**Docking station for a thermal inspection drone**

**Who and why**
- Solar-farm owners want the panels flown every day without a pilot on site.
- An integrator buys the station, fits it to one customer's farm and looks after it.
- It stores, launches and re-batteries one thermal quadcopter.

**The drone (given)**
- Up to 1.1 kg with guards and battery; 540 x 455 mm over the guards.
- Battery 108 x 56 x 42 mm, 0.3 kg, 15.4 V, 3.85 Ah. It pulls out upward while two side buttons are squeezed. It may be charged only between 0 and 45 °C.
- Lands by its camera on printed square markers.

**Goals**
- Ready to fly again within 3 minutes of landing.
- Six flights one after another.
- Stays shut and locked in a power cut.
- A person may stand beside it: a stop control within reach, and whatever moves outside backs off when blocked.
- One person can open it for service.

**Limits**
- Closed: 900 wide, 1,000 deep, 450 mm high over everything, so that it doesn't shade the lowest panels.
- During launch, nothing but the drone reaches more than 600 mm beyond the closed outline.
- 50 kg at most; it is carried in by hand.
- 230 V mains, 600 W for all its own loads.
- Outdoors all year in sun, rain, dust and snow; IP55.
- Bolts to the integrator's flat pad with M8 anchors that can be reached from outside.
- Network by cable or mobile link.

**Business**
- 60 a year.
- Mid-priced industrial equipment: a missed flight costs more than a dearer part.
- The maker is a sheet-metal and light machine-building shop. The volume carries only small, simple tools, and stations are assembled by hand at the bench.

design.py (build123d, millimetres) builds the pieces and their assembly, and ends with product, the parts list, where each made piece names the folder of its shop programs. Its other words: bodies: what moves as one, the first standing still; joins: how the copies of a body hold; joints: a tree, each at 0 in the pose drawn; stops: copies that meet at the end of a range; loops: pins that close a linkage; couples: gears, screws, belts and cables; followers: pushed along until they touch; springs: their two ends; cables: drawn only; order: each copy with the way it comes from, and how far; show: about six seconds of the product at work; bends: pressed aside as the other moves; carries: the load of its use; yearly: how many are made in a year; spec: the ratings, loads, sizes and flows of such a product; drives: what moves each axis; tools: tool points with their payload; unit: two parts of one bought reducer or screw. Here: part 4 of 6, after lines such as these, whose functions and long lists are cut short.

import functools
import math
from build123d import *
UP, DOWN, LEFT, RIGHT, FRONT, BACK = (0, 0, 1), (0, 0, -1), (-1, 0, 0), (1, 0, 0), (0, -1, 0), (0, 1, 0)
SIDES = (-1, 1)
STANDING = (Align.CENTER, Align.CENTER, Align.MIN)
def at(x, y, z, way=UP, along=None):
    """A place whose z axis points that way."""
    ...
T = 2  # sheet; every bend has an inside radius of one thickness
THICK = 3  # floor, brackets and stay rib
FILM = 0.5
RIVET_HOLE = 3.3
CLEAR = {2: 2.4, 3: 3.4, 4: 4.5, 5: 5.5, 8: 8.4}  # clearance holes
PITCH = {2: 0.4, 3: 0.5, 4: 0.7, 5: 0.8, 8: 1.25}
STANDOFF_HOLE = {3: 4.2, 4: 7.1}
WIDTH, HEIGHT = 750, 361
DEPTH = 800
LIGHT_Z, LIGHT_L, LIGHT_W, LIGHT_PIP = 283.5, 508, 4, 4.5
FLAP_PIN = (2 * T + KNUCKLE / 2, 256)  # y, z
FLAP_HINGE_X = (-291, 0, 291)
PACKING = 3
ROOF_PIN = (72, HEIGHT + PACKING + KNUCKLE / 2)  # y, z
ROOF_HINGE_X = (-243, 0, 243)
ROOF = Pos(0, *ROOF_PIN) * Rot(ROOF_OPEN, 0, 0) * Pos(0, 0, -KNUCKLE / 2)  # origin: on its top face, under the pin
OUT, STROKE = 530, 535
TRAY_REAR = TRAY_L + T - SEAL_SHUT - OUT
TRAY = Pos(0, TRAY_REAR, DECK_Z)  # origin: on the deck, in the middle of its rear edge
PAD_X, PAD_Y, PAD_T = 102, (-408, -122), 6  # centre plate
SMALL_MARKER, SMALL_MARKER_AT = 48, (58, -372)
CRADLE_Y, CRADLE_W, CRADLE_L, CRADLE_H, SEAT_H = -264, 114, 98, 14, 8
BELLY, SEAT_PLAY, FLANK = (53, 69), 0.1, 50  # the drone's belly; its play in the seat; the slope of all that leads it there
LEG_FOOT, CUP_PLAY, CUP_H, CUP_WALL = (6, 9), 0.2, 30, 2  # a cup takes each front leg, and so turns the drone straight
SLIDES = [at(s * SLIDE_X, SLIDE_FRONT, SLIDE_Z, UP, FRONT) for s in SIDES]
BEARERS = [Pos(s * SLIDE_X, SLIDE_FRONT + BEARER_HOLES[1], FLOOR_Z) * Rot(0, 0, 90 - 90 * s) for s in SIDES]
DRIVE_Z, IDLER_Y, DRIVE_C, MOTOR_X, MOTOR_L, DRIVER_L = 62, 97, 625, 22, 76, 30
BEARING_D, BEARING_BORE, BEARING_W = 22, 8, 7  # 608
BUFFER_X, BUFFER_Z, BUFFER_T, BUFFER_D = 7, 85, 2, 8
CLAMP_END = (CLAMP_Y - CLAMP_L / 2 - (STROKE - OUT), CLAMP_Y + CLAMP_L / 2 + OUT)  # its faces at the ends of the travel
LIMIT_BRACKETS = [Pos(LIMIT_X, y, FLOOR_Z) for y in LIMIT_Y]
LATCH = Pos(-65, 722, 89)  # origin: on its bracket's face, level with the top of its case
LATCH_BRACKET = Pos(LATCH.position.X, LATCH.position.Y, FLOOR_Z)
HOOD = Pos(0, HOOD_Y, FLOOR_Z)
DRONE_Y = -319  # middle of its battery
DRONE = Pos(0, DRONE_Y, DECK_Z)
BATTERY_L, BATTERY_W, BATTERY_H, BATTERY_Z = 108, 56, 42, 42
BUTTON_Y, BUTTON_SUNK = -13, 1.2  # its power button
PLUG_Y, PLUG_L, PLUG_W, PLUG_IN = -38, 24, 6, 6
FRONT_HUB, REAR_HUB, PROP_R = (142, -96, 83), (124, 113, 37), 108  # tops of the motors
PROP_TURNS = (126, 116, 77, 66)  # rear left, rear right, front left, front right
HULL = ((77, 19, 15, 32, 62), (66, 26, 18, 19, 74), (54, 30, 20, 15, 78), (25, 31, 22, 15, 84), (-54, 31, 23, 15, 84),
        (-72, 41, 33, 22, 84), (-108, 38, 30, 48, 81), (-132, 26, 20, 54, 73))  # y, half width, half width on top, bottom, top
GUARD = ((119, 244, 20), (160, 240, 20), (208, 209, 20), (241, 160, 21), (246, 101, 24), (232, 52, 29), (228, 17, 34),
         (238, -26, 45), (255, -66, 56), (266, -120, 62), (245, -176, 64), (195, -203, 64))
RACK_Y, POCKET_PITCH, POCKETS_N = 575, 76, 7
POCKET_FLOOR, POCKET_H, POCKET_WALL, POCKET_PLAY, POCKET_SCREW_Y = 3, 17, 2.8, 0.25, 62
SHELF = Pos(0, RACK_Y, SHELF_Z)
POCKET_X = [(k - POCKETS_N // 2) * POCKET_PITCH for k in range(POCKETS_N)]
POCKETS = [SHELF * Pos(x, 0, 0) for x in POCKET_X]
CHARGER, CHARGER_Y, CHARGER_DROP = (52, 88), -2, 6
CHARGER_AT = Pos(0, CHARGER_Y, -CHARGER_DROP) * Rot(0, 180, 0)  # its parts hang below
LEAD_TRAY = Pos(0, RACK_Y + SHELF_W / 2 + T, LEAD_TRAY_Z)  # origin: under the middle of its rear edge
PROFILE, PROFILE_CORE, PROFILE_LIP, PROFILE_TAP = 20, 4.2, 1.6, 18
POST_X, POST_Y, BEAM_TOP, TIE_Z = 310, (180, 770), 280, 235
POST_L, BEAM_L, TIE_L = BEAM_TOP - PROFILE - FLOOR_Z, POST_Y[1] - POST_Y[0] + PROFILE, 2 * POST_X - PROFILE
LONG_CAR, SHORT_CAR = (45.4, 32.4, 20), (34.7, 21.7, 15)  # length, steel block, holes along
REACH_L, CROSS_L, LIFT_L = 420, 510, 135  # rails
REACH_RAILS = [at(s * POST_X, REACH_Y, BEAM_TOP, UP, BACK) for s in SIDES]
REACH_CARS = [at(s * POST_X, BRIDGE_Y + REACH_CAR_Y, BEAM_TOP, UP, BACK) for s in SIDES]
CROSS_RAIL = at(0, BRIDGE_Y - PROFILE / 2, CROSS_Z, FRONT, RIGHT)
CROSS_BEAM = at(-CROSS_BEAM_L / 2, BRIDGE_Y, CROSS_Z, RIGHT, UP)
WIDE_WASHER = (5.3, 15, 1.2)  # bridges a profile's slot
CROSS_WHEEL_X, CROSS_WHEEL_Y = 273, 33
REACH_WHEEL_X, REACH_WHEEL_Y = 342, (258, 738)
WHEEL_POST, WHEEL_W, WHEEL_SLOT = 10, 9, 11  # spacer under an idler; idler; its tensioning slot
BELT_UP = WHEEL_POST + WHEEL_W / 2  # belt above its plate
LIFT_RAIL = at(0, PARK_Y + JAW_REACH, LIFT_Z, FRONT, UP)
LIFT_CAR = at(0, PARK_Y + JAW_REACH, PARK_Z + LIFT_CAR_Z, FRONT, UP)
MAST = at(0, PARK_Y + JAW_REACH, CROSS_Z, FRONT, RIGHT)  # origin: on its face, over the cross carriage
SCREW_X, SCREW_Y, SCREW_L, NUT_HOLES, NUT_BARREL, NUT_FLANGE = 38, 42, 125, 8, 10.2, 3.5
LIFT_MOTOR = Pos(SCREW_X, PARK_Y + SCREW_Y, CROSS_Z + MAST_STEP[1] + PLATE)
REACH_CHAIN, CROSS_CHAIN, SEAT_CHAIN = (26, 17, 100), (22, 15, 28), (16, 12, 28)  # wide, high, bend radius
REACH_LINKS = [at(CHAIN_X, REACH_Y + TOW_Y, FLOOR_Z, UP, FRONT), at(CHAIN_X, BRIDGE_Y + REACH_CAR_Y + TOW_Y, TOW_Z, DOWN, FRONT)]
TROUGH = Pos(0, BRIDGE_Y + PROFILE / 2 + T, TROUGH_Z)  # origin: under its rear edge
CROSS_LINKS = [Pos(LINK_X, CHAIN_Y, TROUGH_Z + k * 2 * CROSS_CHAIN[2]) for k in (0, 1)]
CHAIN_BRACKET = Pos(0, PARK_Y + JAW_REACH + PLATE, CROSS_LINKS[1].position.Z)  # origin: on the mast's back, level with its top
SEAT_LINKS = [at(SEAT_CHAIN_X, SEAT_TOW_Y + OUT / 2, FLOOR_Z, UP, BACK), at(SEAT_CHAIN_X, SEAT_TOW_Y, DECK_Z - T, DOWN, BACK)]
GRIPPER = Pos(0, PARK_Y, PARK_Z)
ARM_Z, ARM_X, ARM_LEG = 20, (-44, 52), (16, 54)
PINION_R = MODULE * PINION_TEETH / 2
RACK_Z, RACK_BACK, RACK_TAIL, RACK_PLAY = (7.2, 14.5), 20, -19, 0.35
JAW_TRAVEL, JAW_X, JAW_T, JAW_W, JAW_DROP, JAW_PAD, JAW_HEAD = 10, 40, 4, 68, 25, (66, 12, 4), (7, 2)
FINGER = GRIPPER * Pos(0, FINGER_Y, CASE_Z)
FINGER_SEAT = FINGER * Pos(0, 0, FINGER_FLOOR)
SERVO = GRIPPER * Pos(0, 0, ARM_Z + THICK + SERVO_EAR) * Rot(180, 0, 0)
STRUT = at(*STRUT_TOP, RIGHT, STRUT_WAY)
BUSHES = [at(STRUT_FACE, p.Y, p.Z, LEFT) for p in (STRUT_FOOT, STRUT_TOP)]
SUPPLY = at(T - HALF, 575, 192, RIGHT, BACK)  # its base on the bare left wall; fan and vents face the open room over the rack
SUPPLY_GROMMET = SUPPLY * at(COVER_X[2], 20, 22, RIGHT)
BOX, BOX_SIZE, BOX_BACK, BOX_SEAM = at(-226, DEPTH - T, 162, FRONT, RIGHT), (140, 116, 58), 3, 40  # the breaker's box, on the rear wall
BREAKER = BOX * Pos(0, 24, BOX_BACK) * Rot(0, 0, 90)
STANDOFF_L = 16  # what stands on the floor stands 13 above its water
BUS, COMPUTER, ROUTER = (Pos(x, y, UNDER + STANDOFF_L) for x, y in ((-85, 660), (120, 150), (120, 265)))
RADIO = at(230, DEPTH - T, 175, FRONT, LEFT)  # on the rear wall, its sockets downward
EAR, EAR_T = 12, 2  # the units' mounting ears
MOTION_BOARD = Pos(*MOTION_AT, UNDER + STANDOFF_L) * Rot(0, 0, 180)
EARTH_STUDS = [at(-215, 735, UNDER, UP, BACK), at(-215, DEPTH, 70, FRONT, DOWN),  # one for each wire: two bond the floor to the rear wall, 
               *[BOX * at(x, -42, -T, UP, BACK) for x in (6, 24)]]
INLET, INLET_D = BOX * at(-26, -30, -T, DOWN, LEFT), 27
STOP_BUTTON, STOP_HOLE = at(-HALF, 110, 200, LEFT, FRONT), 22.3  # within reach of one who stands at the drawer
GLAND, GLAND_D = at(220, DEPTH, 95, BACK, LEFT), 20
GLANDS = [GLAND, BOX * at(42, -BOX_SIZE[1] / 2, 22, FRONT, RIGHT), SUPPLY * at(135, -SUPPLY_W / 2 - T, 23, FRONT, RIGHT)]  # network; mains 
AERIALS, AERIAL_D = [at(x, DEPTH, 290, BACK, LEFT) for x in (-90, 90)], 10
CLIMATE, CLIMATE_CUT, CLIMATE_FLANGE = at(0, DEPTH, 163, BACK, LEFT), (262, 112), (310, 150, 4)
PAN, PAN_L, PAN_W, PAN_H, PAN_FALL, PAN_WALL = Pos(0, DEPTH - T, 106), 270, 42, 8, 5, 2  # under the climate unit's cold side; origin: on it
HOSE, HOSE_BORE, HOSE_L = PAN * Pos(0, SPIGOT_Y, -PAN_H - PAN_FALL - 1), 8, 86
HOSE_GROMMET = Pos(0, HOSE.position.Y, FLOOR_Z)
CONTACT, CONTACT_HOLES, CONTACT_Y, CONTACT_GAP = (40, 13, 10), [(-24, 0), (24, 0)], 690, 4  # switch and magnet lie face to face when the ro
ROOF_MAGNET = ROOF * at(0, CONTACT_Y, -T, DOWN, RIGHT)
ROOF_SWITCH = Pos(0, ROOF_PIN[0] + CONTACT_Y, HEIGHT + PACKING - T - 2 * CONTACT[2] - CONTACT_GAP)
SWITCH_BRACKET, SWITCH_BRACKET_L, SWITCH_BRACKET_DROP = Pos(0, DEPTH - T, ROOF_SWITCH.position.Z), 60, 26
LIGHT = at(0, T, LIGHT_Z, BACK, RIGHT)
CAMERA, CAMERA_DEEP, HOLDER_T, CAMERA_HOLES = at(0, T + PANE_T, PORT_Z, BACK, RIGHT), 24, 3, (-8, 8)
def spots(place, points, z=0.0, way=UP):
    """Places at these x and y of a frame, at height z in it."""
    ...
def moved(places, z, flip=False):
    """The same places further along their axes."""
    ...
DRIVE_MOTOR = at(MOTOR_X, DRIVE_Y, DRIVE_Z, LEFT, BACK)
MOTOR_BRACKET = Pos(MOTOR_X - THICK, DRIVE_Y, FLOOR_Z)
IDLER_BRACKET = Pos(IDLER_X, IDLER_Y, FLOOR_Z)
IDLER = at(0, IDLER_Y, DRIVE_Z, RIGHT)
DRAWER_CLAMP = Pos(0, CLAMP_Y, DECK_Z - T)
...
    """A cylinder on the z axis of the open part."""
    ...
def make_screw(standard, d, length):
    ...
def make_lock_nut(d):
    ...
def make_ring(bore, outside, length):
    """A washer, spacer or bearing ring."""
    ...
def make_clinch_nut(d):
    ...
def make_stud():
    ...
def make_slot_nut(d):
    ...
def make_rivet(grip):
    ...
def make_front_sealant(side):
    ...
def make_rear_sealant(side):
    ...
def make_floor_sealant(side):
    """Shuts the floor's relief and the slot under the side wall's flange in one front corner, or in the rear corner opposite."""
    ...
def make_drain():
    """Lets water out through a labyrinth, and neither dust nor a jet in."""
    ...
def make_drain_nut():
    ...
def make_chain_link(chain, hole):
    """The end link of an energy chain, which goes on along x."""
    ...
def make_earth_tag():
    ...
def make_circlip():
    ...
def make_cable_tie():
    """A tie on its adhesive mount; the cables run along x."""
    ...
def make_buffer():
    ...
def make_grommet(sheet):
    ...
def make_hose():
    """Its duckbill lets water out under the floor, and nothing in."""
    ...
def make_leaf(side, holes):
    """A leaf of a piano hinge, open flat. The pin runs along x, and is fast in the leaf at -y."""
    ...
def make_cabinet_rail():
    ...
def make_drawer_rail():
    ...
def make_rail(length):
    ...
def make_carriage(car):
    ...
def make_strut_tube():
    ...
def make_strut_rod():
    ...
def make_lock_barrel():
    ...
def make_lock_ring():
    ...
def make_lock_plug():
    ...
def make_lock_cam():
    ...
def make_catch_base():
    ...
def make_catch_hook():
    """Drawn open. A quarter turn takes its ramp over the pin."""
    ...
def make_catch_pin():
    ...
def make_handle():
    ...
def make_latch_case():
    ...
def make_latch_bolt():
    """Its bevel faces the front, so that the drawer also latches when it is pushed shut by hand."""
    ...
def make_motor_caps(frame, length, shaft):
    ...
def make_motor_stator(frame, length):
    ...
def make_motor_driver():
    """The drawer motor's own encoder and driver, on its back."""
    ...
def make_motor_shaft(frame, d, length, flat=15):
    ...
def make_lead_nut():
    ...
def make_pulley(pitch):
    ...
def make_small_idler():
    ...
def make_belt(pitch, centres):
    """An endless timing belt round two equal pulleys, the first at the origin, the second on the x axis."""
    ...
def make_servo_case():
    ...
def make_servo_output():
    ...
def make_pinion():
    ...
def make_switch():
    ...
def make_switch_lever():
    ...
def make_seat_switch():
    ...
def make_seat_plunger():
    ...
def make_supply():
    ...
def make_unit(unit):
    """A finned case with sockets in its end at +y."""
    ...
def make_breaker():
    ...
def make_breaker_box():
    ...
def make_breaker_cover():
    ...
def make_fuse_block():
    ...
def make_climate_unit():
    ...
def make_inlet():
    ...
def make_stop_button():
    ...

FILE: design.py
def make_stop_contacts():
    with BuildPart() as contacts:
        disc(29, -T, -13)
        block(-10, 10, -19, 19, -47, -13)
        disc(22, -T, -13, Mode.SUBTRACT)
    return contacts.part


def make_gland():
    with BuildPart() as gland:
        add(hexagon(24, 0, 5))
        disc(23, 5, 26)
        fillet(gland.edges().group_by(Axis.Z)[-1], 5)
        disc(GLAND_D, 0, -10)
        Hole(6.2 / 2)
    return gland.part


def make_aerial():
    with BuildPart() as aerial:
        with Locations(at(0, -8, 22, BACK)):
            Cone(7, 4.5, 115, align=STANDING)
        fillet(aerial.edges().group_by(Axis.Y)[-1], 3)
        disc(16, 0, 22)
        disc(AERIAL_D, 0, -12)
    return aerial.part


def make_panel_nut(d, across):
    with BuildPart() as nut:
        add(hexagon(across, -T - 4, 4))
        disc(d, 0, -T - 4, Mode.SUBTRACT)
    return nut.part


def make_contact():
    """A magnetic contact's switch, or its magnet."""
    with BuildPart() as contact:
        Box(*CONTACT, align=STANDING)
        fillet(contact.edges().group_by(Axis.Z)[-1], 1.5)
        with BuildSketch():
            SlotCenterToCenter(2 * CONTACT_HOLES[1][0], 9)
        extrude(amount=EAR_T)
        pierce(spots(Location(), CONTACT_HOLES), RIVET_HOLE)
    return contact.part


def make_camera():
    with BuildPart() as camera:
        with BuildSketch(Plane.XY.offset(CAMERA_DEEP)):
            RectangleRounded(33, 27, 2)
        extrude(amount=5 - CAMERA_DEEP)
        disc(14, 1, 5)
        disc(9, 1, 1.6, Mode.SUBTRACT)  # lens
        pierce(spots(Location(), [(x, 0) for x in CAMERA_HOLES], CAMERA_DEEP), 2, 4)
    return camera.part


def make_light_bar():
    with BuildPart() as bar:
        block(-LIGHT_L / 2 - 6, LIGHT_L / 2 + 6, -5, 5, 0, 8)
        disc(LIGHT_PIP - 0.2, -1, 0)
    return bar.part


def make_battery_plug():
    with BuildPart() as plug:
        block(-PLUG_L / 2, PLUG_L / 2, -PLUG_W / 2, PLUG_W / 2, -CHARGER_DROP, POCKET_FLOOR + PLUG_IN - 0.5)
        chamfer(plug.edges().group_by(Axis.Z)[-1], 1)
    return plug.part


# ---- The drone, which the station only holds
def shoulders(half, top_half, low, high):
    """A section of the drone's body or battery."""
    knee = high - min(11, (high - low) / 2)
    return rounded([(3 - half, low), (half - 3, low), (half, low + 4), (half, knee), (top_half, high), (-top_half, high), (-half, knee), (-half, low + 4)], 2.5)


def make_battery():
    with BuildPart() as battery:
        with BuildSketch(upright(0)):
            add(shoulders(BATTERY_W / 2, BATTERY_W / 2 - 6, 0, BATTERY_H))
        extrude(amount=BATTERY_L / 2, both=True)
        chamfer(battery.faces().filter_by(Axis.Y).edges(), 0.6)
        with BuildSketch(Plane.YZ):
            with Locations((0, BATTERY_H - 18)):
                RectangleRounded(20, 10, 3)  # release buttons
        extrude(amount=BATTERY_W / 2 + 1, both=True)
        with Locations((0, BUTTON_Y, BATTERY_H)):
            Hole(7, BUTTON_SUNK)  # power button
        block(-PLUG_L / 2 - 0.2, PLUG_L / 2 + 0.2, PLUG_Y - PLUG_W / 2 - 0.2, PLUG_Y + PLUG_W / 2 + 0.2, 0, PLUG_IN, Mode.SUBTRACT)
    return battery.part


def limb(start, end, sections):
    """A tapered arm or strut of rounded sections, each as part of the way, width and height."""
    start, way = Vector(start), Vector(end) - Vector(start)
    with BuildPart() as arm:
        for part, w, h in sections:
            with BuildSketch(Plane(start + way * part, x_dir=way.cross(Vector(UP)) if way.X or way.Y else RIGHT, z_dir=way)):
                RectangleRounded(w, h, 0.3 * min(w, h))
        loft(ruled=True)
    return arm.part


ARMS = [((26, -64, 60), (*FRONT_HUB[:2], FRONT_HUB[2] - 20)), ((22, 22, 30), (*REAR_HUB[:2], REAR_HUB[2] - 20))]  # root and motor seat


@functools.cache
def drone_arms():
    """The two right arms."""
    with BuildPart() as arms:
        for root, seat in ARMS:
            add(limb(root, seat, ((0, 20, 18), (1, 13, 10))))
            with Locations(seat):
                Cylinder(13, 14)
        x, y, z = ARMS[0][1]
        add(limb((x, y, z), (x, y, 0), ((0, 10, 20), (1, *LEG_FOOT))))  # leg
    return arms.part


def make_airframe():
    with BuildPart() as frame:
        for y, *section in HULL:
            with BuildSketch(upright(y)):
                add(shoulders(*section))
        loft(ruled=True)
        add(drone_arms())
        add(drone_arms().mirror(Plane.YZ))
        with BuildSketch(Plane.XY.offset(SEAT_H)):
            with Locations((0, TRAY_REAR + CRADLE_Y - DRONE_Y)):
                RectangleRounded(*BELLY, 4)
        extrude(amount=16)
        block(-BATTERY_W / 2 - 0.2, BATTERY_W / 2 + 0.2, -BATTERY_L / 2 - 0.3, BATTERY_L / 2 + 0.3, BATTERY_Z, 100, Mode.SUBTRACT)
        block(-40, 40, -BATTERY_L / 2 - 0.3, BATTERY_L / 2 + 0.3, BATTERY_Z + 14, 100, Mode.SUBTRACT)
        block(-PLUG_L / 2, PLUG_L / 2, PLUG_Y - PLUG_W / 2, PLUG_Y + PLUG_W / 2, BATTERY_Z, BATTERY_Z + PLUG_IN - 0.5)
        with Locations(*[at(s * 17, HULL[-1][0], 63, FRONT) for s in SIDES]):
            Hole(4.5, 2)  # sensors
        with BuildSketch(Plane.XY.offset(HULL[1][4] - 1)):
            with Locations((0, HULL[1][0] - 5)):
                SlotOverall(22, 6)  # the upward sensor's window
        extrude(amount=8, mode=Mode.SUBTRACT)
    return frame.part


def make_gimbal():
    y, z = HULL[-2][0], HULL[-2][3]
    with BuildPart() as gimbal:
        block(-19, 19, y - 22, y + 5, z - 30, z - 4)
        fillet(gimbal.edges().filter_by(Axis.Y), 7)
        chamfer(gimbal.edges().group_by(Axis.Y)[0], 1.5)
        block(-8, 8, y - 0.5, y, z - 6, z)
        with Locations(*[at(s * 8, y - 22, z - 17, FRONT) for s in SIDES]):
            Hole(5.5, 2)  # thermal and visual lens
    return gimbal.part


def make_drone_motor():
    with BuildPart() as motor:
        disc(24, -13, -3)
        chamfer(motor.edges().group_by(Axis.Z)[-1], 1.5)
        disc(8, -3, -2)
    return motor.part


BLADE = ((7, 9, 0), (20, 15, 14), (36, 25, 12), (66, 21, 9), (96, 13, 7), (PROP_R, 6, 6))  # radius, chord, pitch angle


def make_propeller():
    with BuildPart() as propeller:
        for r, chord, angle in BLADE:
            with BuildSketch(Plane.YZ.offset(r)):
                Ellipse(chord / 2, 0.9, rotation=angle)
        blade = loft(ruled=True)
        add(blade.rotate(Axis.Z, 180))
        with BuildSketch():
            SlotOverall(30, 13)
        extrude(amount=2, both=True)
    return propeller.part

@functools.cache
def make_right_guard():
    with BuildPart() as guard:
        with BuildLine(mode=Mode.PRIVATE) as hoop:
            Spline(*GUARD)
        with BuildSketch(Plane(hoop.line @ 0, z_dir=hoop.line % 0)):
            Circle(3.6)
        sweep(path=hoop.line)
        for (root, seat), ends in zip(ARMS, ((0.7, 0.94), (0.04, 0.39))):
            add(limb(root, seat, ((0.62, 22, 18), (0.86, 20, 15))))  # clip
            with Locations(seat):
                Cylinder(15.5, 9)
            for part in ends:
                add(limb(seat, hoop.line @ part, ((0, 6, 5), (1, 4, 4))))
        add(drone_arms(), mode=Mode.SUBTRACT)
    return guard.part


def make_left_guard():
    with BuildPart() as guard:
        add(make_right_guard())
        mirror(about=Plane.YZ, mode=Mode.REPLACE)
    return guard.part


# ---- Copies
RIVETS = {  # by grip
    2.2: FLAP_RIVETS,
    3: FLAP_BAR_RIVETS + NAME_RIVETS,
    3.2: ROOF_HINGE_RIVETS,
    4: FRONT_RIVETS + REAR_RIVETS + WALL_RIVETS + FRAME_RIVETS + RIB_RIVETS + KEEPER_RIVETS + LINER_RIVETS + LEAD_TRAY_RIVETS + LINK_RIVETS
    + CATCH_RIVETS + MAGNET_RIVETS + SWITCH_BRACKET_RIVETS,
    5: FLOOR_RIVETS + SEAT_LINK_RIVETS + SEAT_TOW_RIVETS + STAY_RIVETS,
    5.2: LINTEL_RIVETS,
    6: END_RIVETS + BEARER_RIVETS,
    8.2: BROW_RIVETS,
}
SCREWS = {  # set screws, and screws on moving bodies that have no lock nut, go in with medium thread locker
    ("ISO4762", 2, 6): CAMERA_SCREWS,
    ("ISO4762", 2, 10): LIMIT_SCREWS,
    ("ISO4762", 3, 6): REACH_CAR_SCREWS + CROSS_CAR_SCREWS + LIFT_CAR_SCREWS + SERVO_SCREWS + NUT_SCREWS + LATCH_SCREWS,
    ("ISO4762", 3, 8): REACH_RAIL_SCREWS + CROSS_RAIL_SCREWS + LIFT_RAIL_SCREWS,
    ("ISO4762", 3, 10): REACH_CLAMP_SCREWS + CROSS_CLAMP_SCREWS + REACH_MOTOR_SCREWS + CROSS_MOTOR_SCREWS + LIFT_MOTOR_SCREWS + CHAIN_BRACKET_SCREWS,
    ("ISO4762", 3, 12): REACH_STOP_SCREWS + CROSS_STOP_SCREWS + LIFT_STOP_SCREWS + LEDGE_SCREWS,
    ("ISO4762", 5, 10): CLIMATE_SCREWS + HANDLE_SCREWS,
    ("ISO4762", 5, 12): DRIVE_MOTOR_SCREWS + REACH_PLATE_SCREWS,
    ("ISO4762", 5, 16): POST_FOOT_SCREWS,
    ("ISO4762", 5, 30): CROSS_BEAM_SCREWS + STRUT_SCREWS[:1],
    ("ISO4762", 5, 35): POST_HEAD_SCREWS + TIE_SCREWS + SMALL_AXLES + STRUT_SCREWS[1:],
    ("ISO4762", 8, 45): IDLER_AXLE,
    ("ISO7380", 3, 6): BOARD_SCREWS + PINION_SCREW + ROOF_SWITCH_SCREWS,
    ("ISO7380", 3, 8): POCKET_SCREWS,
    ("ISO7380", 3, 20): CASE_SCREWS,
    ("ISO7380", 4, 6): COVER_SCREWS,
    ("ISO7380", 4, 8): BEARER_SCREWS + DECK_SCREWS + BAR_SCREWS + UNIT_SCREWS + SHELF_SCREWS + LIMIT_FOOT_SCREWS + HOOD_SCREWS + FLOOR_LINK_SCREWS + SUPPLY_SCREWS,
    ("ISO7380", 4, 10): FOOT_SCREWS + PAD_SCREWS + LATCH_FOOT_SCREWS,
    ("ISO7380", 5, 10): TROUGH_SCREWS,
    ("ISO4026", 3, 5): SMALL_SET_SCREWS,
    ("ISO4026", 4, 6): DRIVE_SET_SCREWS,
    ("TAPPING", 2.2, 13): sum(HOME_SCREWS, []),
    ("TAPPING", 2.9, 9.5): CRADLE_SCREWS + PORT_SCREWS + CHARGER_SCREWS + CROSS_LINK_SCREWS + CUP_SCREWS,
    ("TAPPING", 3.5, 13): CLAMP_SCREWS + TOW_SCREWS,
}
STAINLESS = [("ISO4762", 5, 10), ("ISO4762", 5, 16), ("ISO7380", 4, 8), ("ISO7380", 4, 10), ("TAPPING", 2.9, 9.5)]  # A2-70: these stand in the weather, on the shell and the tray
RIVET_KINDS = {  # by greatest grip
    **{most: f"sealed blind rivet ISO 15973, 3.2 x {length}, dome, aluminium" for most, length in ((3.5, 8), (5, 9.5), (6.5, 11))},
    9: "blind rivet 3.2 x 12, dome, aluminium",  # its bore is shut with sealant
}
SCREW_KINDS = {"ISO4762": "Cap screw M", "ISO7380": "Button screw M", "ISO4026": "Set screw M", "TAPPING": "Tapping screw "}
FASTENERS = {
    **{f"Rivet for {grip}": places for grip, places in RIVETS.items()},
    **{f"{SCREW_KINDS[kind]}{d}x{length}": places for (kind, d, length), places in SCREWS.items()},
    "Clinch nut M3": POCKET_NUTS,
    "Clinch nut M4": FLOOR_NUTS + PAD_NUTS,
    "Clinch nut M5": DRIVE_MOTOR_NUTS + CLIMATE_NUTS,
    "Slot nut M3": REACH_SLOT_NUTS,
    "Slot nut M5": PLATE_SLOT_NUTS + STRUT_SLOT_NUT,
    "Lock nut M5": SMALL_AXLE_NUTS + STRUT_NUT,
    "Lock nut M8": IDLER_NUT,
    "Lock nut M4": EARTH_NUTS + STUD_NUTS,
    "Washer M5": SMALL_AXLE_WASHERS + STRUT_WASHERS + REACH_PLATE_WASHERS + TROUGH_WASHERS + CROSS_BEAM_WASHERS,
    "Wide washer M5": TIE_WASHERS,
    "Sealing washer": SUPPLY_WASHERS,
    "Standoff": STANDOFFS,
    "Unit standoff": UNIT_STANDOFFS,
    "Stud": STUDS,
}
FLAP_HINGE, ROOF_HINGE = at(0, 2 * T, FLAP_PIN[1], BACK, RIGHT), Pos(0, ROOF_PIN[0], HEIGHT + PACKING)
BEARINGS = moved([IDLER], -BEARING_W) + [IDLER]
STORED = [p for p, x in zip(POCKETS, POCKET_X) if x]  # the middle pocket waits for the spent battery
HUBS = [DRONE * Pos(s * x, y, z) for x, y, z in (REAR_HUB, FRONT_HUB) for s in SIDES]
BUFFER = at(BUFFER_X, CLAMP_END[0] - BUFFER_T, BUFFER_Z, FRONT)
FLOOR_CORNERS = [Location(), Pos(0, DEPTH, 0) * Rot(0, 0, 180)]
SMALL_MARKERS = [TRAY * Pos(s * SMALL_MARKER_AT[0], SMALL_MARKER_AT[1], PAD_T) for s in SIDES]
REACH_C, CROSS_C = REACH_WHEEL_Y[1] - REACH_WHEEL_Y[0], 2 * CROSS_WHEEL_X

if __name__ == "__main__":
    post, beam, bracket, pocket, board, plug, battery = make_post(), make_reach_beam(), make_wall_bracket(), make_pocket(), make_charger_board(), make_battery_plug(), make_battery()
    cabinet_rail, drawer_rail, bearer = make_cabinet_rail(), make_drawer_rail(), make_slide_bearer()
    reach_rail, carriage, rail_stop, home_stop = make_rail(REACH_L), make_carriage(LONG_CAR), make_rail_stop(), make_home_stop()
    switch, lever, pulley, idler, jaw = make_switch(), make_switch_lever(), make_pulley(2), make_small_idler(), make_jaw()
    propeller, drone_motor = make_propeller(), make_drone_motor()
    assembly = Compound(children=[
        FLOOR * make_floor(),  # Floor-1
        Location() * make_front_panel(),  # Front panel-1
        REAR_PANEL * make_rear_panel(),  # Rear panel-1
        RIGHT_SIDE * make_right_side(),  # Right side-1
        LEFT_SIDE * make_left_side(),  # Left side-1
        Location() * make_opening_frame(),  # Opening frame-1
        Location() * make_opening_seal(),  # Opening seal-1
        NAMEPLATE * make_nameplate(),  # Nameplate-1
        CAMERA * make_port_pane(),  # Port pane-1
        CAMERA * make_camera_holder(),  # Camera holder-1
        FLAP * make_flap(),  # Flap-1
        FLAP_BAR * make_flap_stiffener(),  # Flap stiffener-1
        FLAP_HINGE * make_leaf(-1, FLAP_HINGE_X),  # Flap hinge fixed leaf-1
        FLAP_HINGE * make_leaf(1, FLAP_HINGE_X),  # Flap hinge moving leaf-1
        HINGE_PACKING * make_hinge_packing(),  # Hinge packing-1
        GUTTER * make_gutter(),  # Gutter-1
        Location() * make_front_sealant(-1),  # Front left sealant-1
        Location() * make_front_sealant(1),  # Front right sealant-1
        Location() * make_rear_sealant(-1),  # Rear left sealant-1
        Location() * make_rear_sealant(1),  # Rear right sealant-1
        *[p * make_floor_sealant(-1) for p in FLOOR_CORNERS],  # Left hand floor sealant
        *[p * make_floor_sealant(1) for p in FLOOR_CORNERS],  # Right hand floor sealant
        *[p * make_drain() for p in DRAINS],  # Drain
        *[p * make_drain_nut() for p in DRAINS],  # Drain nut
        GASKET * make_roof_gasket(),  # Roof gasket-1
        *[p * make_lock_keeper() for p in KEEPERS],  # Lock keeper
        RIGHT_FOAM * make_side_insulation(),  # Side insulation-1
        LEFT_FOAM * make_left_insulation(),  # Left insulation-1
        REAR_PANEL * make_rear_insulation(),  # Rear insulation-1
        FLOOR_FOAM * make_floor_insulation(),  # Floor insulation-1
        ROOF * make_roof(),  # Roof-1
        ROOF_HINGE * make_leaf(-1, ROOF_HINGE_X),  # Roof hinge fixed leaf-1
        ROOF * make_leaf(1, ROOF_HINGE_X),  # Roof hinge moving leaf-1
        *[p * make_roof_rib() for p in RIBS],  # Roof rib
        ROOF * make_stay_rib(),  # Stay rib-1
        ROOF * make_roof_insulation(),  # Roof insulation-1
        ROOF * make_roof_liner(),  # Roof liner-1
        HANDLE * make_handle(),  # Roof handle-1
        MARKER_AT * make_marker_sheet(),  # Marker sheet-1
        MARKER_AT * Pos(0, 0, FILM) * make_roof_marker(),  # Roof marker-1
        *[p * make_lock_barrel() for p in LOCKS],  # Lock barrel
        *[p * make_lock_ring() for p in LOCKS],  # Lock ring
        *[p * make_lock_plug() for p in LOCKS],  # Lock plug
        *[p * make_lock_cam() for p in LOCKS],  # Lock cam
        *[p * make_catch_base() for p in CATCHES],  # Catch base
        *[p * make_catch_hook() for p in CATCHES],  # Catch hook
        *[p * make_catch_pin() for p in CATCH_PINS],  # Catch pin
        *[p * make_strut_bush() for p in BUSHES],  # Strut bush
        STRUT * make_strut_tube(),  # Gas spring tube-1
        STRUT * make_strut_rod(),  # Gas spring rod-1
        TRAY * make_tray(),  # Tray-1
        END_PLATE * make_end_plate(),  # End plate-1
        END_LINER * make_end_liner(),  # End liner-1
        TRAY * make_centre_plate(),  # Centre plate-1
        TRAY * make_well_mat(),  # Well mat-1
        CRADLE * make_cradle(),  # Cradle-1
        *[p * make_leg_cup() for p in CUPS],  # Leg cup
        SEAT_SWITCH * make_seat_switch(),  # Seat switch-1
        SEAT_SWITCH * make_seat_plunger(),  # Seat plunger-1
        SMALL_MARKERS[0] * make_small_marker(),  # Small marker-1
        SMALL_MARKERS[1] * make_second_small_marker(),  # Second small marker-1
        *[p * bearer for p in BEARERS],  # Slide bearer
        *[p * cabinet_rail for p in SLIDES],  # Cabinet rail
        *[p * Pos(OUT, 0, 0) * drawer_rail for p in SLIDES],  # Drawer rail
        DRIVE_BAR * make_drive_bar(),  # Drive bar-1
        DRAWER_CLAMP * make_drawer_clamp(),  # Drawer clamp-1
        MOTOR_BRACKET * make_motor_bracket(),  # Motor bracket-1
        DRIVE_MOTOR * Rot(0, 0, 90) * make_motor_caps(23, MOTOR_L, 8),  # Drawer motor caps-1
        DRIVE_MOTOR * make_motor_stator(23, MOTOR_L),  # Drawer motor stator-1
        DRIVE_MOTOR * make_motor_driver(),  # Drawer motor driver-1
        DRIVE_MOTOR * make_motor_shaft(23, 8, 21),  # Drawer motor shaft-1
        DRIVE_PULLEY * make_pulley(5),  # Drawer pulley-1
        at(0, IDLER_Y, DRIVE_Z, RIGHT, BACK) * make_belt(5, DRIVE_C),  # Drawer belt-1
        IDLER_BRACKET * make_idler_bracket(),  # Idler bracket-1
        BUFFER * make_buffer(),  # Buffer-1
        IDLER * make_drawer_idler(),  # Drawer idler-1
        *[p * make_ring(BEARING_BORE, 12.5, BEARING_W) for p in BEARINGS],  # Bearing inner ring
        *[p * make_ring(13, BEARING_D, BEARING_W) for p in BEARINGS],  # Bearing outer ring
        IDLER * Pos(0, 0, BEARING_W) * make_circlip(),  # Circlip-1
        *[p * make_idler_spacer() for p in moved([IDLER], BEARING_W) + moved([IDLER], -BEARING_W, flip=True)],  # Idler spacer
        *[p * make_limit_bracket() for p in LIMIT_BRACKETS],  # Limit bracket
        *[p * switch for p in SWITCHES],  # Limit switch
        *[p * lever for p in SWITCHES],  # Switch lever
        LATCH_BRACKET * make_latch_bracket(),  # Latch bracket-1
        LATCH * make_latch_case(),  # Latch case-1
        LATCH * make_latch_bolt(),  # Latch bolt-1
        HOOD * make_hood(),  # Hood-1
        SHELF * make_rack_shelf(),  # Rack shelf-1
        LEAD_TRAY * make_lead_tray(),  # Lead tray-1
        *[p * pocket for p in POCKETS],  # Pocket
        *[p * CHARGER_AT * board for p in POCKETS],  # Charger board
        *[p * Pos(0, PLUG_Y, 0) * plug for p in POCKETS],  # Battery plug
        *[p * battery for p in [DRONE * Pos(0, 0, BATTERY_Z)] + moved(STORED, POCKET_FLOOR)],  # Battery
        *[p * post for p in POSTS],  # Post
        *[at(s * POST_X, POST_Y[0] - PROFILE / 2, BEAM_TOP - PROFILE / 2, BACK, UP) * beam for s in SIDES],  # Reach beam
        at(-TIE_L / 2, POST_Y[1], TIE_Z, RIGHT, UP) * make_rear_tie(),  # Rear tie-1
        *[p * bracket for p in WALL_BRACKETS],  # Wall bracket
        *[p * make_chain_link(REACH_CHAIN, CLEAR[4]) for p in REACH_LINKS],  # Reach chain link
        *[p * make_chain_link(CROSS_CHAIN, RIVET_HOLE) for p in CROSS_LINKS],  # Cross chain link
        *[p * make_chain_link(SEAT_CHAIN, RIVET_HOLE) for p in SEAT_LINKS],  # Seat chain link
        TROUGH * make_chain_trough(),  # Chain trough-1
        CHAIN_BRACKET * make_chain_bracket(),  # Chain bracket-1
        *[p * make_cable_tie() for p in TIES],  # Cable tie
        *[p * reach_rail for p in REACH_RAILS],  # Reach rail
        *[p * carriage for p in REACH_CARS],  # Reach carriage
        *[p * rail_stop for p in RAIL_STOPS],  # Rail stop
        *[p * home_stop for p in HOME_STOPS],  # Home stop
        REACH_PLATES[0] * make_reach_idler_plate(),  # Reach idler plate-1

        REACH_PLATES[1] * make_reach_motor_plate(),  # Reach motor plate-1
        *[p * make_motor_caps(17, 40, 5) for p in (REACH_MOTOR, CROSS_MOTOR)],  # Gantry motor caps
        *[p * make_motor_stator(17, 40) for p in (REACH_MOTOR, CROSS_MOTOR)],  # Gantry motor stator
        *[p * make_motor_shaft(17, 5, 24) for p in (REACH_MOTOR, CROSS_MOTOR)],  # Gantry motor shaft
        *[p * pulley for p in SMALL_PULLEYS],  # Gantry pulley
        *[p * make_ring(5.2, 8, WHEEL_POST) for p in SMALL_IDLERS],  # Idler post
        *[p * make_ring(5, 8, WHEEL_W) for p in moved(SMALL_IDLERS, WHEEL_POST)],  # Gantry idler hub
        *[p * idler for p in moved(SMALL_IDLERS, WHEEL_POST)],  # Gantry idler
        REACH_PLATES[0] * at(0, 0, BELT_UP, UP, BACK) * make_belt(2, REACH_C),  # Reach belt-1
        CROSS_IDLER * Pos(0, 0, BELT_UP) * make_belt(2, CROSS_C),  # Cross belt-1
        BRIDGE_PLATES[0] * make_bridge_idler_plate(),  # Bridge idler plate-1
        BRIDGE_PLATES[1] * make_bridge_motor_plate(),  # Bridge motor plate-1
        REACH_CLAMP * make_reach_clamp(),  # Reach clamp-1
        CROSS_BEAM * make_cross_beam(),  # Cross beam-1
        CROSS_RAIL * make_rail(CROSS_L),  # Cross rail-1
        CROSS_RAIL * carriage,  # Cross carriage-1
        MAST * make_mast(),  # Mast-1
        CROSS_CLAMP * make_cross_clamp(),  # Cross clamp-1
        LIFT_RAIL * make_rail(LIFT_L),  # Lift rail-1
        LIFT_CAR * make_carriage(SHORT_CAR),  # Lift carriage-1
        LIFT_MOTOR * make_motor_ledge(),  # Motor ledge-1
        LIFT_MOTOR_AT * make_motor_caps(17, 34, 8),  # Lift motor caps-1
        LIFT_MOTOR_AT * make_motor_stator(17, 34),  # Lift motor stator-1
        LIFT_MOTOR_AT * make_motor_shaft(17, 8, SCREW_L, flat=0),  # Lift screw-1
        GRIPPER * Pos(SCREW_X, SCREW_Y, ARM_Z + THICK) * make_lead_nut(),  # Lift nut-1
        GRIPPER * make_lift_arm(),  # Lift arm-1
        SERVO * make_servo_case(),  # Servo-1
        SERVO * make_servo_output(),  # Servo output-1
        PINION * make_pinion(),  # Pinion-1
        GRIPPER * make_gripper_case(),  # Gripper case-1
        GRIPPER * make_gripper_cover(),  # Gripper cover-1
        *[p * jaw for p in JAWS],  # Jaw
        *[p * Pos(0, PINION_R, sum(RACK_Z) / 2) * make_jaw_rack() for p in JAWS],  # Jaw rack
        *[p * make_jaw_spring() for p in JAW_SPRINGS],  # Jaw spring
        *[p * at(JAW_X, 0, 7 - JAW_DROP, LEFT, BACK) * make_jaw_pad() for p in JAWS],  # Jaw pad
        FINGER * make_button_finger(),  # Button finger-1
        FINGER_SEAT * make_finger_spring(),  # Finger spring-1
        MOTION_BOARD * make_motion_board(),  # Motion board-1
        SUPPLY * make_supply(),  # Power supply-1
        SUPPLY * make_terminal_cover(),  # Terminal cover-1
        SUPPLY_GROMMET * make_grommet(T),  # Supply grommet-1
        BOX * make_breaker_box(),  # Breaker box-1
        BOX * make_breaker_cover(),  # Breaker cover-1
        BREAKER * make_breaker(),  # Breaker-1
        BUS * make_fuse_block(),  # Fuse block-1
        COMPUTER * make_unit("computer"),  # Computer-1
        ROUTER * make_unit("router"),  # Router-1
        RADIO * make_unit("radio"),  # Radio-1
        CLIMATE * make_climate_unit(),  # Climate unit-1
        PAN * make_drip_pan(),  # Drip pan-1
        HOSE * make_hose(),  # Drip hose-1
        HOSE_GROMMET * make_grommet(THICK),  # Hose grommet-1
        INLET * make_inlet(),  # Mains inlet-1
        INLET * make_panel_nut(INLET_D, 33),  # Inlet nut-1
        STOP_BUTTON * make_stop_button(),  # Stop button-1
        STOP_BUTTON * make_stop_contacts(),  # Stop contacts-1
        *[p * make_gland() for p in GLANDS],  # Cable gland
        *[p * make_panel_nut(GLAND_D, 26) for p in GLANDS],  # Gland nut
        *[p * make_aerial() for p in AERIALS],  # Aerial
        *[p * make_panel_nut(AERIAL_D, 14) for p in AERIALS],  # Aerial nut
        SWITCH_BRACKET * make_switch_bracket(),  # Switch bracket-1
        ROOF_SWITCH * make_contact(),  # Roof switch-1
        ROOF_MAGNET * make_contact(),  # Roof magnet-1
        CAMERA * make_camera(),  # Camera-1
        LIGHT * make_light_bar(),  # Light bar-1
        *[p * make_stud() for p in EARTH_STUDS],  # Earth stud
        *[p * make_earth_tag() for p in EARTH_TAGS],  # Earth tag
        DRONE * make_airframe(),  # Drone airframe-1
        DRONE * make_gimbal(),  # Drone camera-1
        *[p * drone_motor for p in HUBS],  # Drone motor
        *[p * Rot(0, 0, turn) * propeller for p, turn in zip(HUBS, PROP_TURNS)],  # Propeller
        DRONE * make_left_guard(),  # Left guard-1
        DRONE * make_right_guard(),  # Right guard-1
        *[p * make_rivet(2.2) for p in RIVETS[2.2]],  # Rivet for 2.2
        *[p * make_rivet(3) for p in RIVETS[3]],  # Rivet for 3
        *[p * make_rivet(3.2) for p in RIVETS[3.2]],  # Rivet for 3.2
        *[p * make_rivet(4) for p in RIVETS[4]],  # Rivet for 4
        *[p * make_rivet(5) for p in RIVETS[5]],  # Rivet for 5
        *[p * make_rivet(5.2) for p in RIVETS[5.2]],  # Rivet for 5.2
        *[p * make_rivet(6) for p in RIVETS[6]],  # Rivet for 6
        *[p * make_rivet(8.2) for p in RIVETS[8.2]],  # Rivet for 8.2
        *[p * make_screw("ISO4762", 2, 6) for p in SCREWS["ISO4762", 2, 6]],  # Cap screw M2x6
        *[p * make_screw("ISO4762", 2, 10) for p in SCREWS["ISO4762", 2, 10]],  # Cap screw M2x10
        *[p * make_screw("ISO4762", 3, 6) for p in SCREWS["ISO4762", 3, 6]],  # Cap screw M3x6
        *[p * make_screw("ISO4762", 3, 8) for p in SCREWS["ISO4762", 3, 8]],  # Cap screw M3x8
        *[p * make_screw("ISO4762", 3, 10) for p in SCREWS["ISO4762", 3, 10]],  # Cap screw M3x10
        *[p * make_screw("ISO4762", 3, 12) for p in SCREWS["ISO4762", 3, 12]],  # Cap screw M3x12
        *[p * make_screw("ISO4762", 5, 10) for p in SCREWS["ISO4762", 5, 10]],  # Cap screw M5x10
        *[p * make_screw("ISO4762", 5, 12) for p in SCREWS["ISO4762", 5, 12]],  # Cap screw M5x12
        *[p * make_screw("ISO4762", 5, 16) for p in SCREWS["ISO4762", 5, 16]],  # Cap screw M5x16
        *[p * make_screw("ISO4762", 5, 30) for p in SCREWS["ISO4762", 5, 30]],  # Cap screw M5x30
        *[p * make_screw("ISO4762", 5, 35) for p in SCREWS["ISO4762", 5, 35]],  # Cap screw M5x35
        *[p * make_screw("ISO4762", 8, 45) for p in SCREWS["ISO4762", 8, 45]],  # Cap screw M8x45
        *[p * make_screw("ISO7380", 3, 6) for p in SCREWS["ISO7380", 3, 6]],  # Button screw M3x6
        *[p * make_screw("ISO7380", 3, 8) for p in SCREWS["ISO7380", 3, 8]],  # Button screw M3x8
        *[p * make_screw("ISO7380", 3, 20) for p in SCREWS["ISO7380", 3, 20]],  # Button screw M3x20
        *[p * make_screw("ISO7380", 4, 6) for p in SCREWS["ISO7380", 4, 6]],  # Button screw M4x6
        *[p * make_screw("ISO7380", 4, 8) for p in SCREWS["ISO7380", 4, 8]],  # Button screw M4x8
        *[p * make_screw("ISO7380", 4, 10) for p in SCREWS["ISO7380", 4, 10]],  # Button screw M4x10
        *[p * make_screw("ISO7380", 5, 10) for p in SCREWS["ISO7380", 5, 10]],  # Button screw M5x10
        *[p * make_screw("ISO4026", 3, 5) for p in SCREWS["ISO4026", 3, 5]],  # Set screw M3x5
        *[p * make_screw("ISO4026", 4, 6) for p in SCREWS["ISO4026", 4, 6]],  # Set screw M4x6
        *[p * make_screw("TAPPING", 2.2, 13) for p in SCREWS["TAPPING", 2.2, 13]],  # Tapping screw 2.2x13
        *[p * make_screw("TAPPING", 2.9, 9.5) for p in SCREWS["TAPPING", 2.9, 9.5]],  # Tapping screw 2.9x9.5
        *[p * make_screw("TAPPING", 3.5, 13) for p in SCREWS["TAPPING", 3.5, 13]],  # Tapping screw 3.5x13
        *[p * make_clinch_nut(3) for p in FASTENERS["Clinch nut M3"]],  # Clinch nut M3
        *[p * make_clinch_nut(4) for p in FASTENERS["Clinch nut M4"]],  # Clinch nut M4
        *[p * make_clinch_nut(5) for p in FASTENERS["Clinch nut M5"]],  # Clinch nut M5
        *[p * make_slot_nut(3) for p in FASTENERS["Slot nut M3"]],  # Slot nut M3
        *[p * make_slot_nut(5) for p in FASTENERS["Slot nut M5"]],  # Slot nut M5
        *[p * make_lock_nut(5) for p in FASTENERS["Lock nut M5"]],  # Lock nut M5
        IDLER_NUT[0] * make_lock_nut(8),  # Lock nut M8-1
        *[p * make_lock_nut(4) for p in FASTENERS["Lock nut M4"]],  # Lock nut M4
        *[p * make_ring(5.3, 10, 1) for p in FASTENERS["Washer M5"]],  # Washer M5
        *[p * make_ring(*WIDE_WASHER) for p in FASTENERS["Wide washer M5"]],  # Wide washer M5
        *[p * make_ring(4.3, 9, 0.8) for p in SUPPLY_WASHERS],  # Sealing washer
        *[p * make_ring(3, STANDOFF_HOLE[3], STANDOFF_L) for p in STANDOFFS],  # Standoff
        *[p * make_ring(4, STANDOFF_HOLE[4], STANDOFF_L) for p in UNIT_STANDOFFS],  # Unit standoff
        *[p * make_stud() for p in STUDS],  # Stud
    ])


# ---- Product
def made(name, material, finish, **more):
    return {name: {"folder": name.lower().replace(" ", "_"), "material": material, "finish": finish, **more}}


def bought(what, material, **parts):
    """The pieces of one bought unit, each with its finish, grams and threads."""
    return {name.replace("_", " "): {"bought": what, "material": material, "finish": finish, "grams": grams, **({"threads": threads[0]} if threads else {})}
            for name, (finish, grams, *threads) in parts.items()}


def tapped(d, points, z0, z1, pitch=None, male=False):
    return [{"male": male, "d": d, "pitch": pitch or PITCH[d], "from": [x, y, z0], "to": [x, y, z1]} for x, y in points]


def threads_for(screws, d, frame, start, end):
    """The tapped holes of a piece that stands at frame, from start to end below the screws' heads."""
    return [{"male": False, "d": d, "pitch": PITCH[d], "from": xyz(frame.inverse() * p, z=-start), "to": xyz(frame.inverse() * p, z=-end)} for p in screws]


def xyz(place, x=0.0, y=0.0, z=0.0):
    """A point of a frame, as numbers."""
    return [round(v, 3) for v in (place * Pos(x, y, z)).position]


def way_of(place, x=0, y=0, z=1):
    """A direction of a frame, as numbers."""
    return [round(v, 6) for v in (place * Pos(x, y, z)).position - place.position]


def each(name, *numbers):
    return [f"{name}-{k}" for k in numbers or [1]]


def ones(*names):
    return [f"{name}-1" for name in names]


def named(places):
    """The copies of the fasteners at these places."""
    return [f"{name}-{k + 1}" for p in places for name, every in FASTENERS.items() for k, q in enumerate(every) if p is q]


def put(copies, way, travel=40, **more):
    return [{"put": [copies] if isinstance(copies, str) else copies, "from": list(way), "travel": travel, **more}]


def fit(places, travel=14, **more):
    """Steps that bring in the fasteners at these places, each along its axis."""
    ways = {tuple(way_of(p)): None for p in places}
    return [step | more for way in ways for step in put(named([p for p in places if tuple(way_of(p)) == way]), way, travel)]


def group(name, first, steps, way, travel, **more):
    """A sub-assembly that is built on the bench round its first piece, and then put in."""
    return [{"group": name, "steps": [{"put": [first] if isinstance(first, str) else first}, *steps]}, *put("@" + name, way, travel, **more)]


def fit_switch(k, screws):
    way = way_of(screws[0])
    return put([f"Limit switch-{k}", f"Switch lever-{k}"], way, 12) + fit(screws)


def fit_idler(k):
    return (put(f"Idler post-{k + 1}", UP, 12) + put([f"Gantry idler hub-{k + 1}", f"Gantry idler-{k + 1}"], UP, 12) + fit(SMALL_AXLES[k:k + 1], 40)
            + fit(SMALL_AXLE_WASHERS[k:k + 1]) + fit(SMALL_AXLE_NUTS[k:k + 1]))


def fit_motor(k, screws):
    return (put([f"Gantry motor {part}-{k + 1}" for part in ("caps", "stator", "shaft")], DOWN, 30) + fit(screws)
            + put(f"Gantry pulley-{k + 1}", UP, 20) + fit(SMALL_SET_SCREWS[2 * k:2 * k + 2]))


def hinge(name, on, place, way=None, **more):
    return {"name": name, "type": "hinge", "on": on, "moves": name, "at": xyz(place), "axis": way or way_of(place), **more}


def slide(name, on, place, way, low, high, **more):
    return {"name": name, "type": "slide", "on": on, "moves": name, "at": xyz(place), "axis": list(way), "range": [round(low, 3), round(high, 3)], **more}


SHEET, MILLED, EXTRUDED, BRIGHT = "aluminium 5052-H32", "aluminium 6061-T6", "aluminium 6063-T6", "aluminium"
SEVEN = range(1, POCKETS_N + 1)
PIECES = {}
for name in ("Floor", "Front panel", "Rear panel", "Right side", "Left side", "Opening frame", "Flap stiffener", "Hinge packing", "Gutter", "Lock keeper", "Roof",
             "Roof rib", "Stay rib", "Tray", "End plate", "End liner", "Slide bearer", "Drive bar", "Motor bracket", "Idler bracket", "Rack shelf", "Wall bracket", "Gripper cover",
             "Limit bracket", "Switch bracket", "Terminal cover", "Latch bracket", "Hood", "Lead tray", "Chain trough", "Roof liner"):
    PIECES |= made(name, SHEET, BRIGHT)
for name in ("Strut bush", "Drawer idler", "Idler spacer", "Reach idler plate", "Reach motor plate", "Motor ledge", "Bridge idler plate", "Bridge motor plate", "Mast", "Cross beam"):
    PIECES |= made(name, MILLED, BRIGHT)
for name in ("Camera holder", "Drawer clamp", "Rail stop", "Home stop", "Reach clamp", "Cross clamp", "Chain bracket", "Gripper case", "Jaw", "Button finger", "Drip pan"):
    PIECES |= made(name, "PA12", "black plastic")
for name in ("Side insulation", "Left insulation", "Rear insulation", "Floor insulation", "Roof insulation"):
    PIECES |= made(name, "foam", "black rubber")
for name in ("Flap", "Nameplate", "Lift arm", "Finger spring", "Jaw spring"):
    PIECES |= made(name, "stainless steel 304", "stainless steel")
for name in ("Cradle", "Leg cup"):
    PIECES |= made(name, "PA12", "white plastic")
for name in ("Roof marker", "Small marker", "Second small marker"):
    PIECES |= made(name, "PET", "black plastic")
for name in ("Well mat", "Jaw pad"):
    PIECES |= made(name, "rubber EPDM", "black rubber")
for name in ("Motion board", "Charger board"):
    PIECES |= made(name, "FR4", "green plastic")
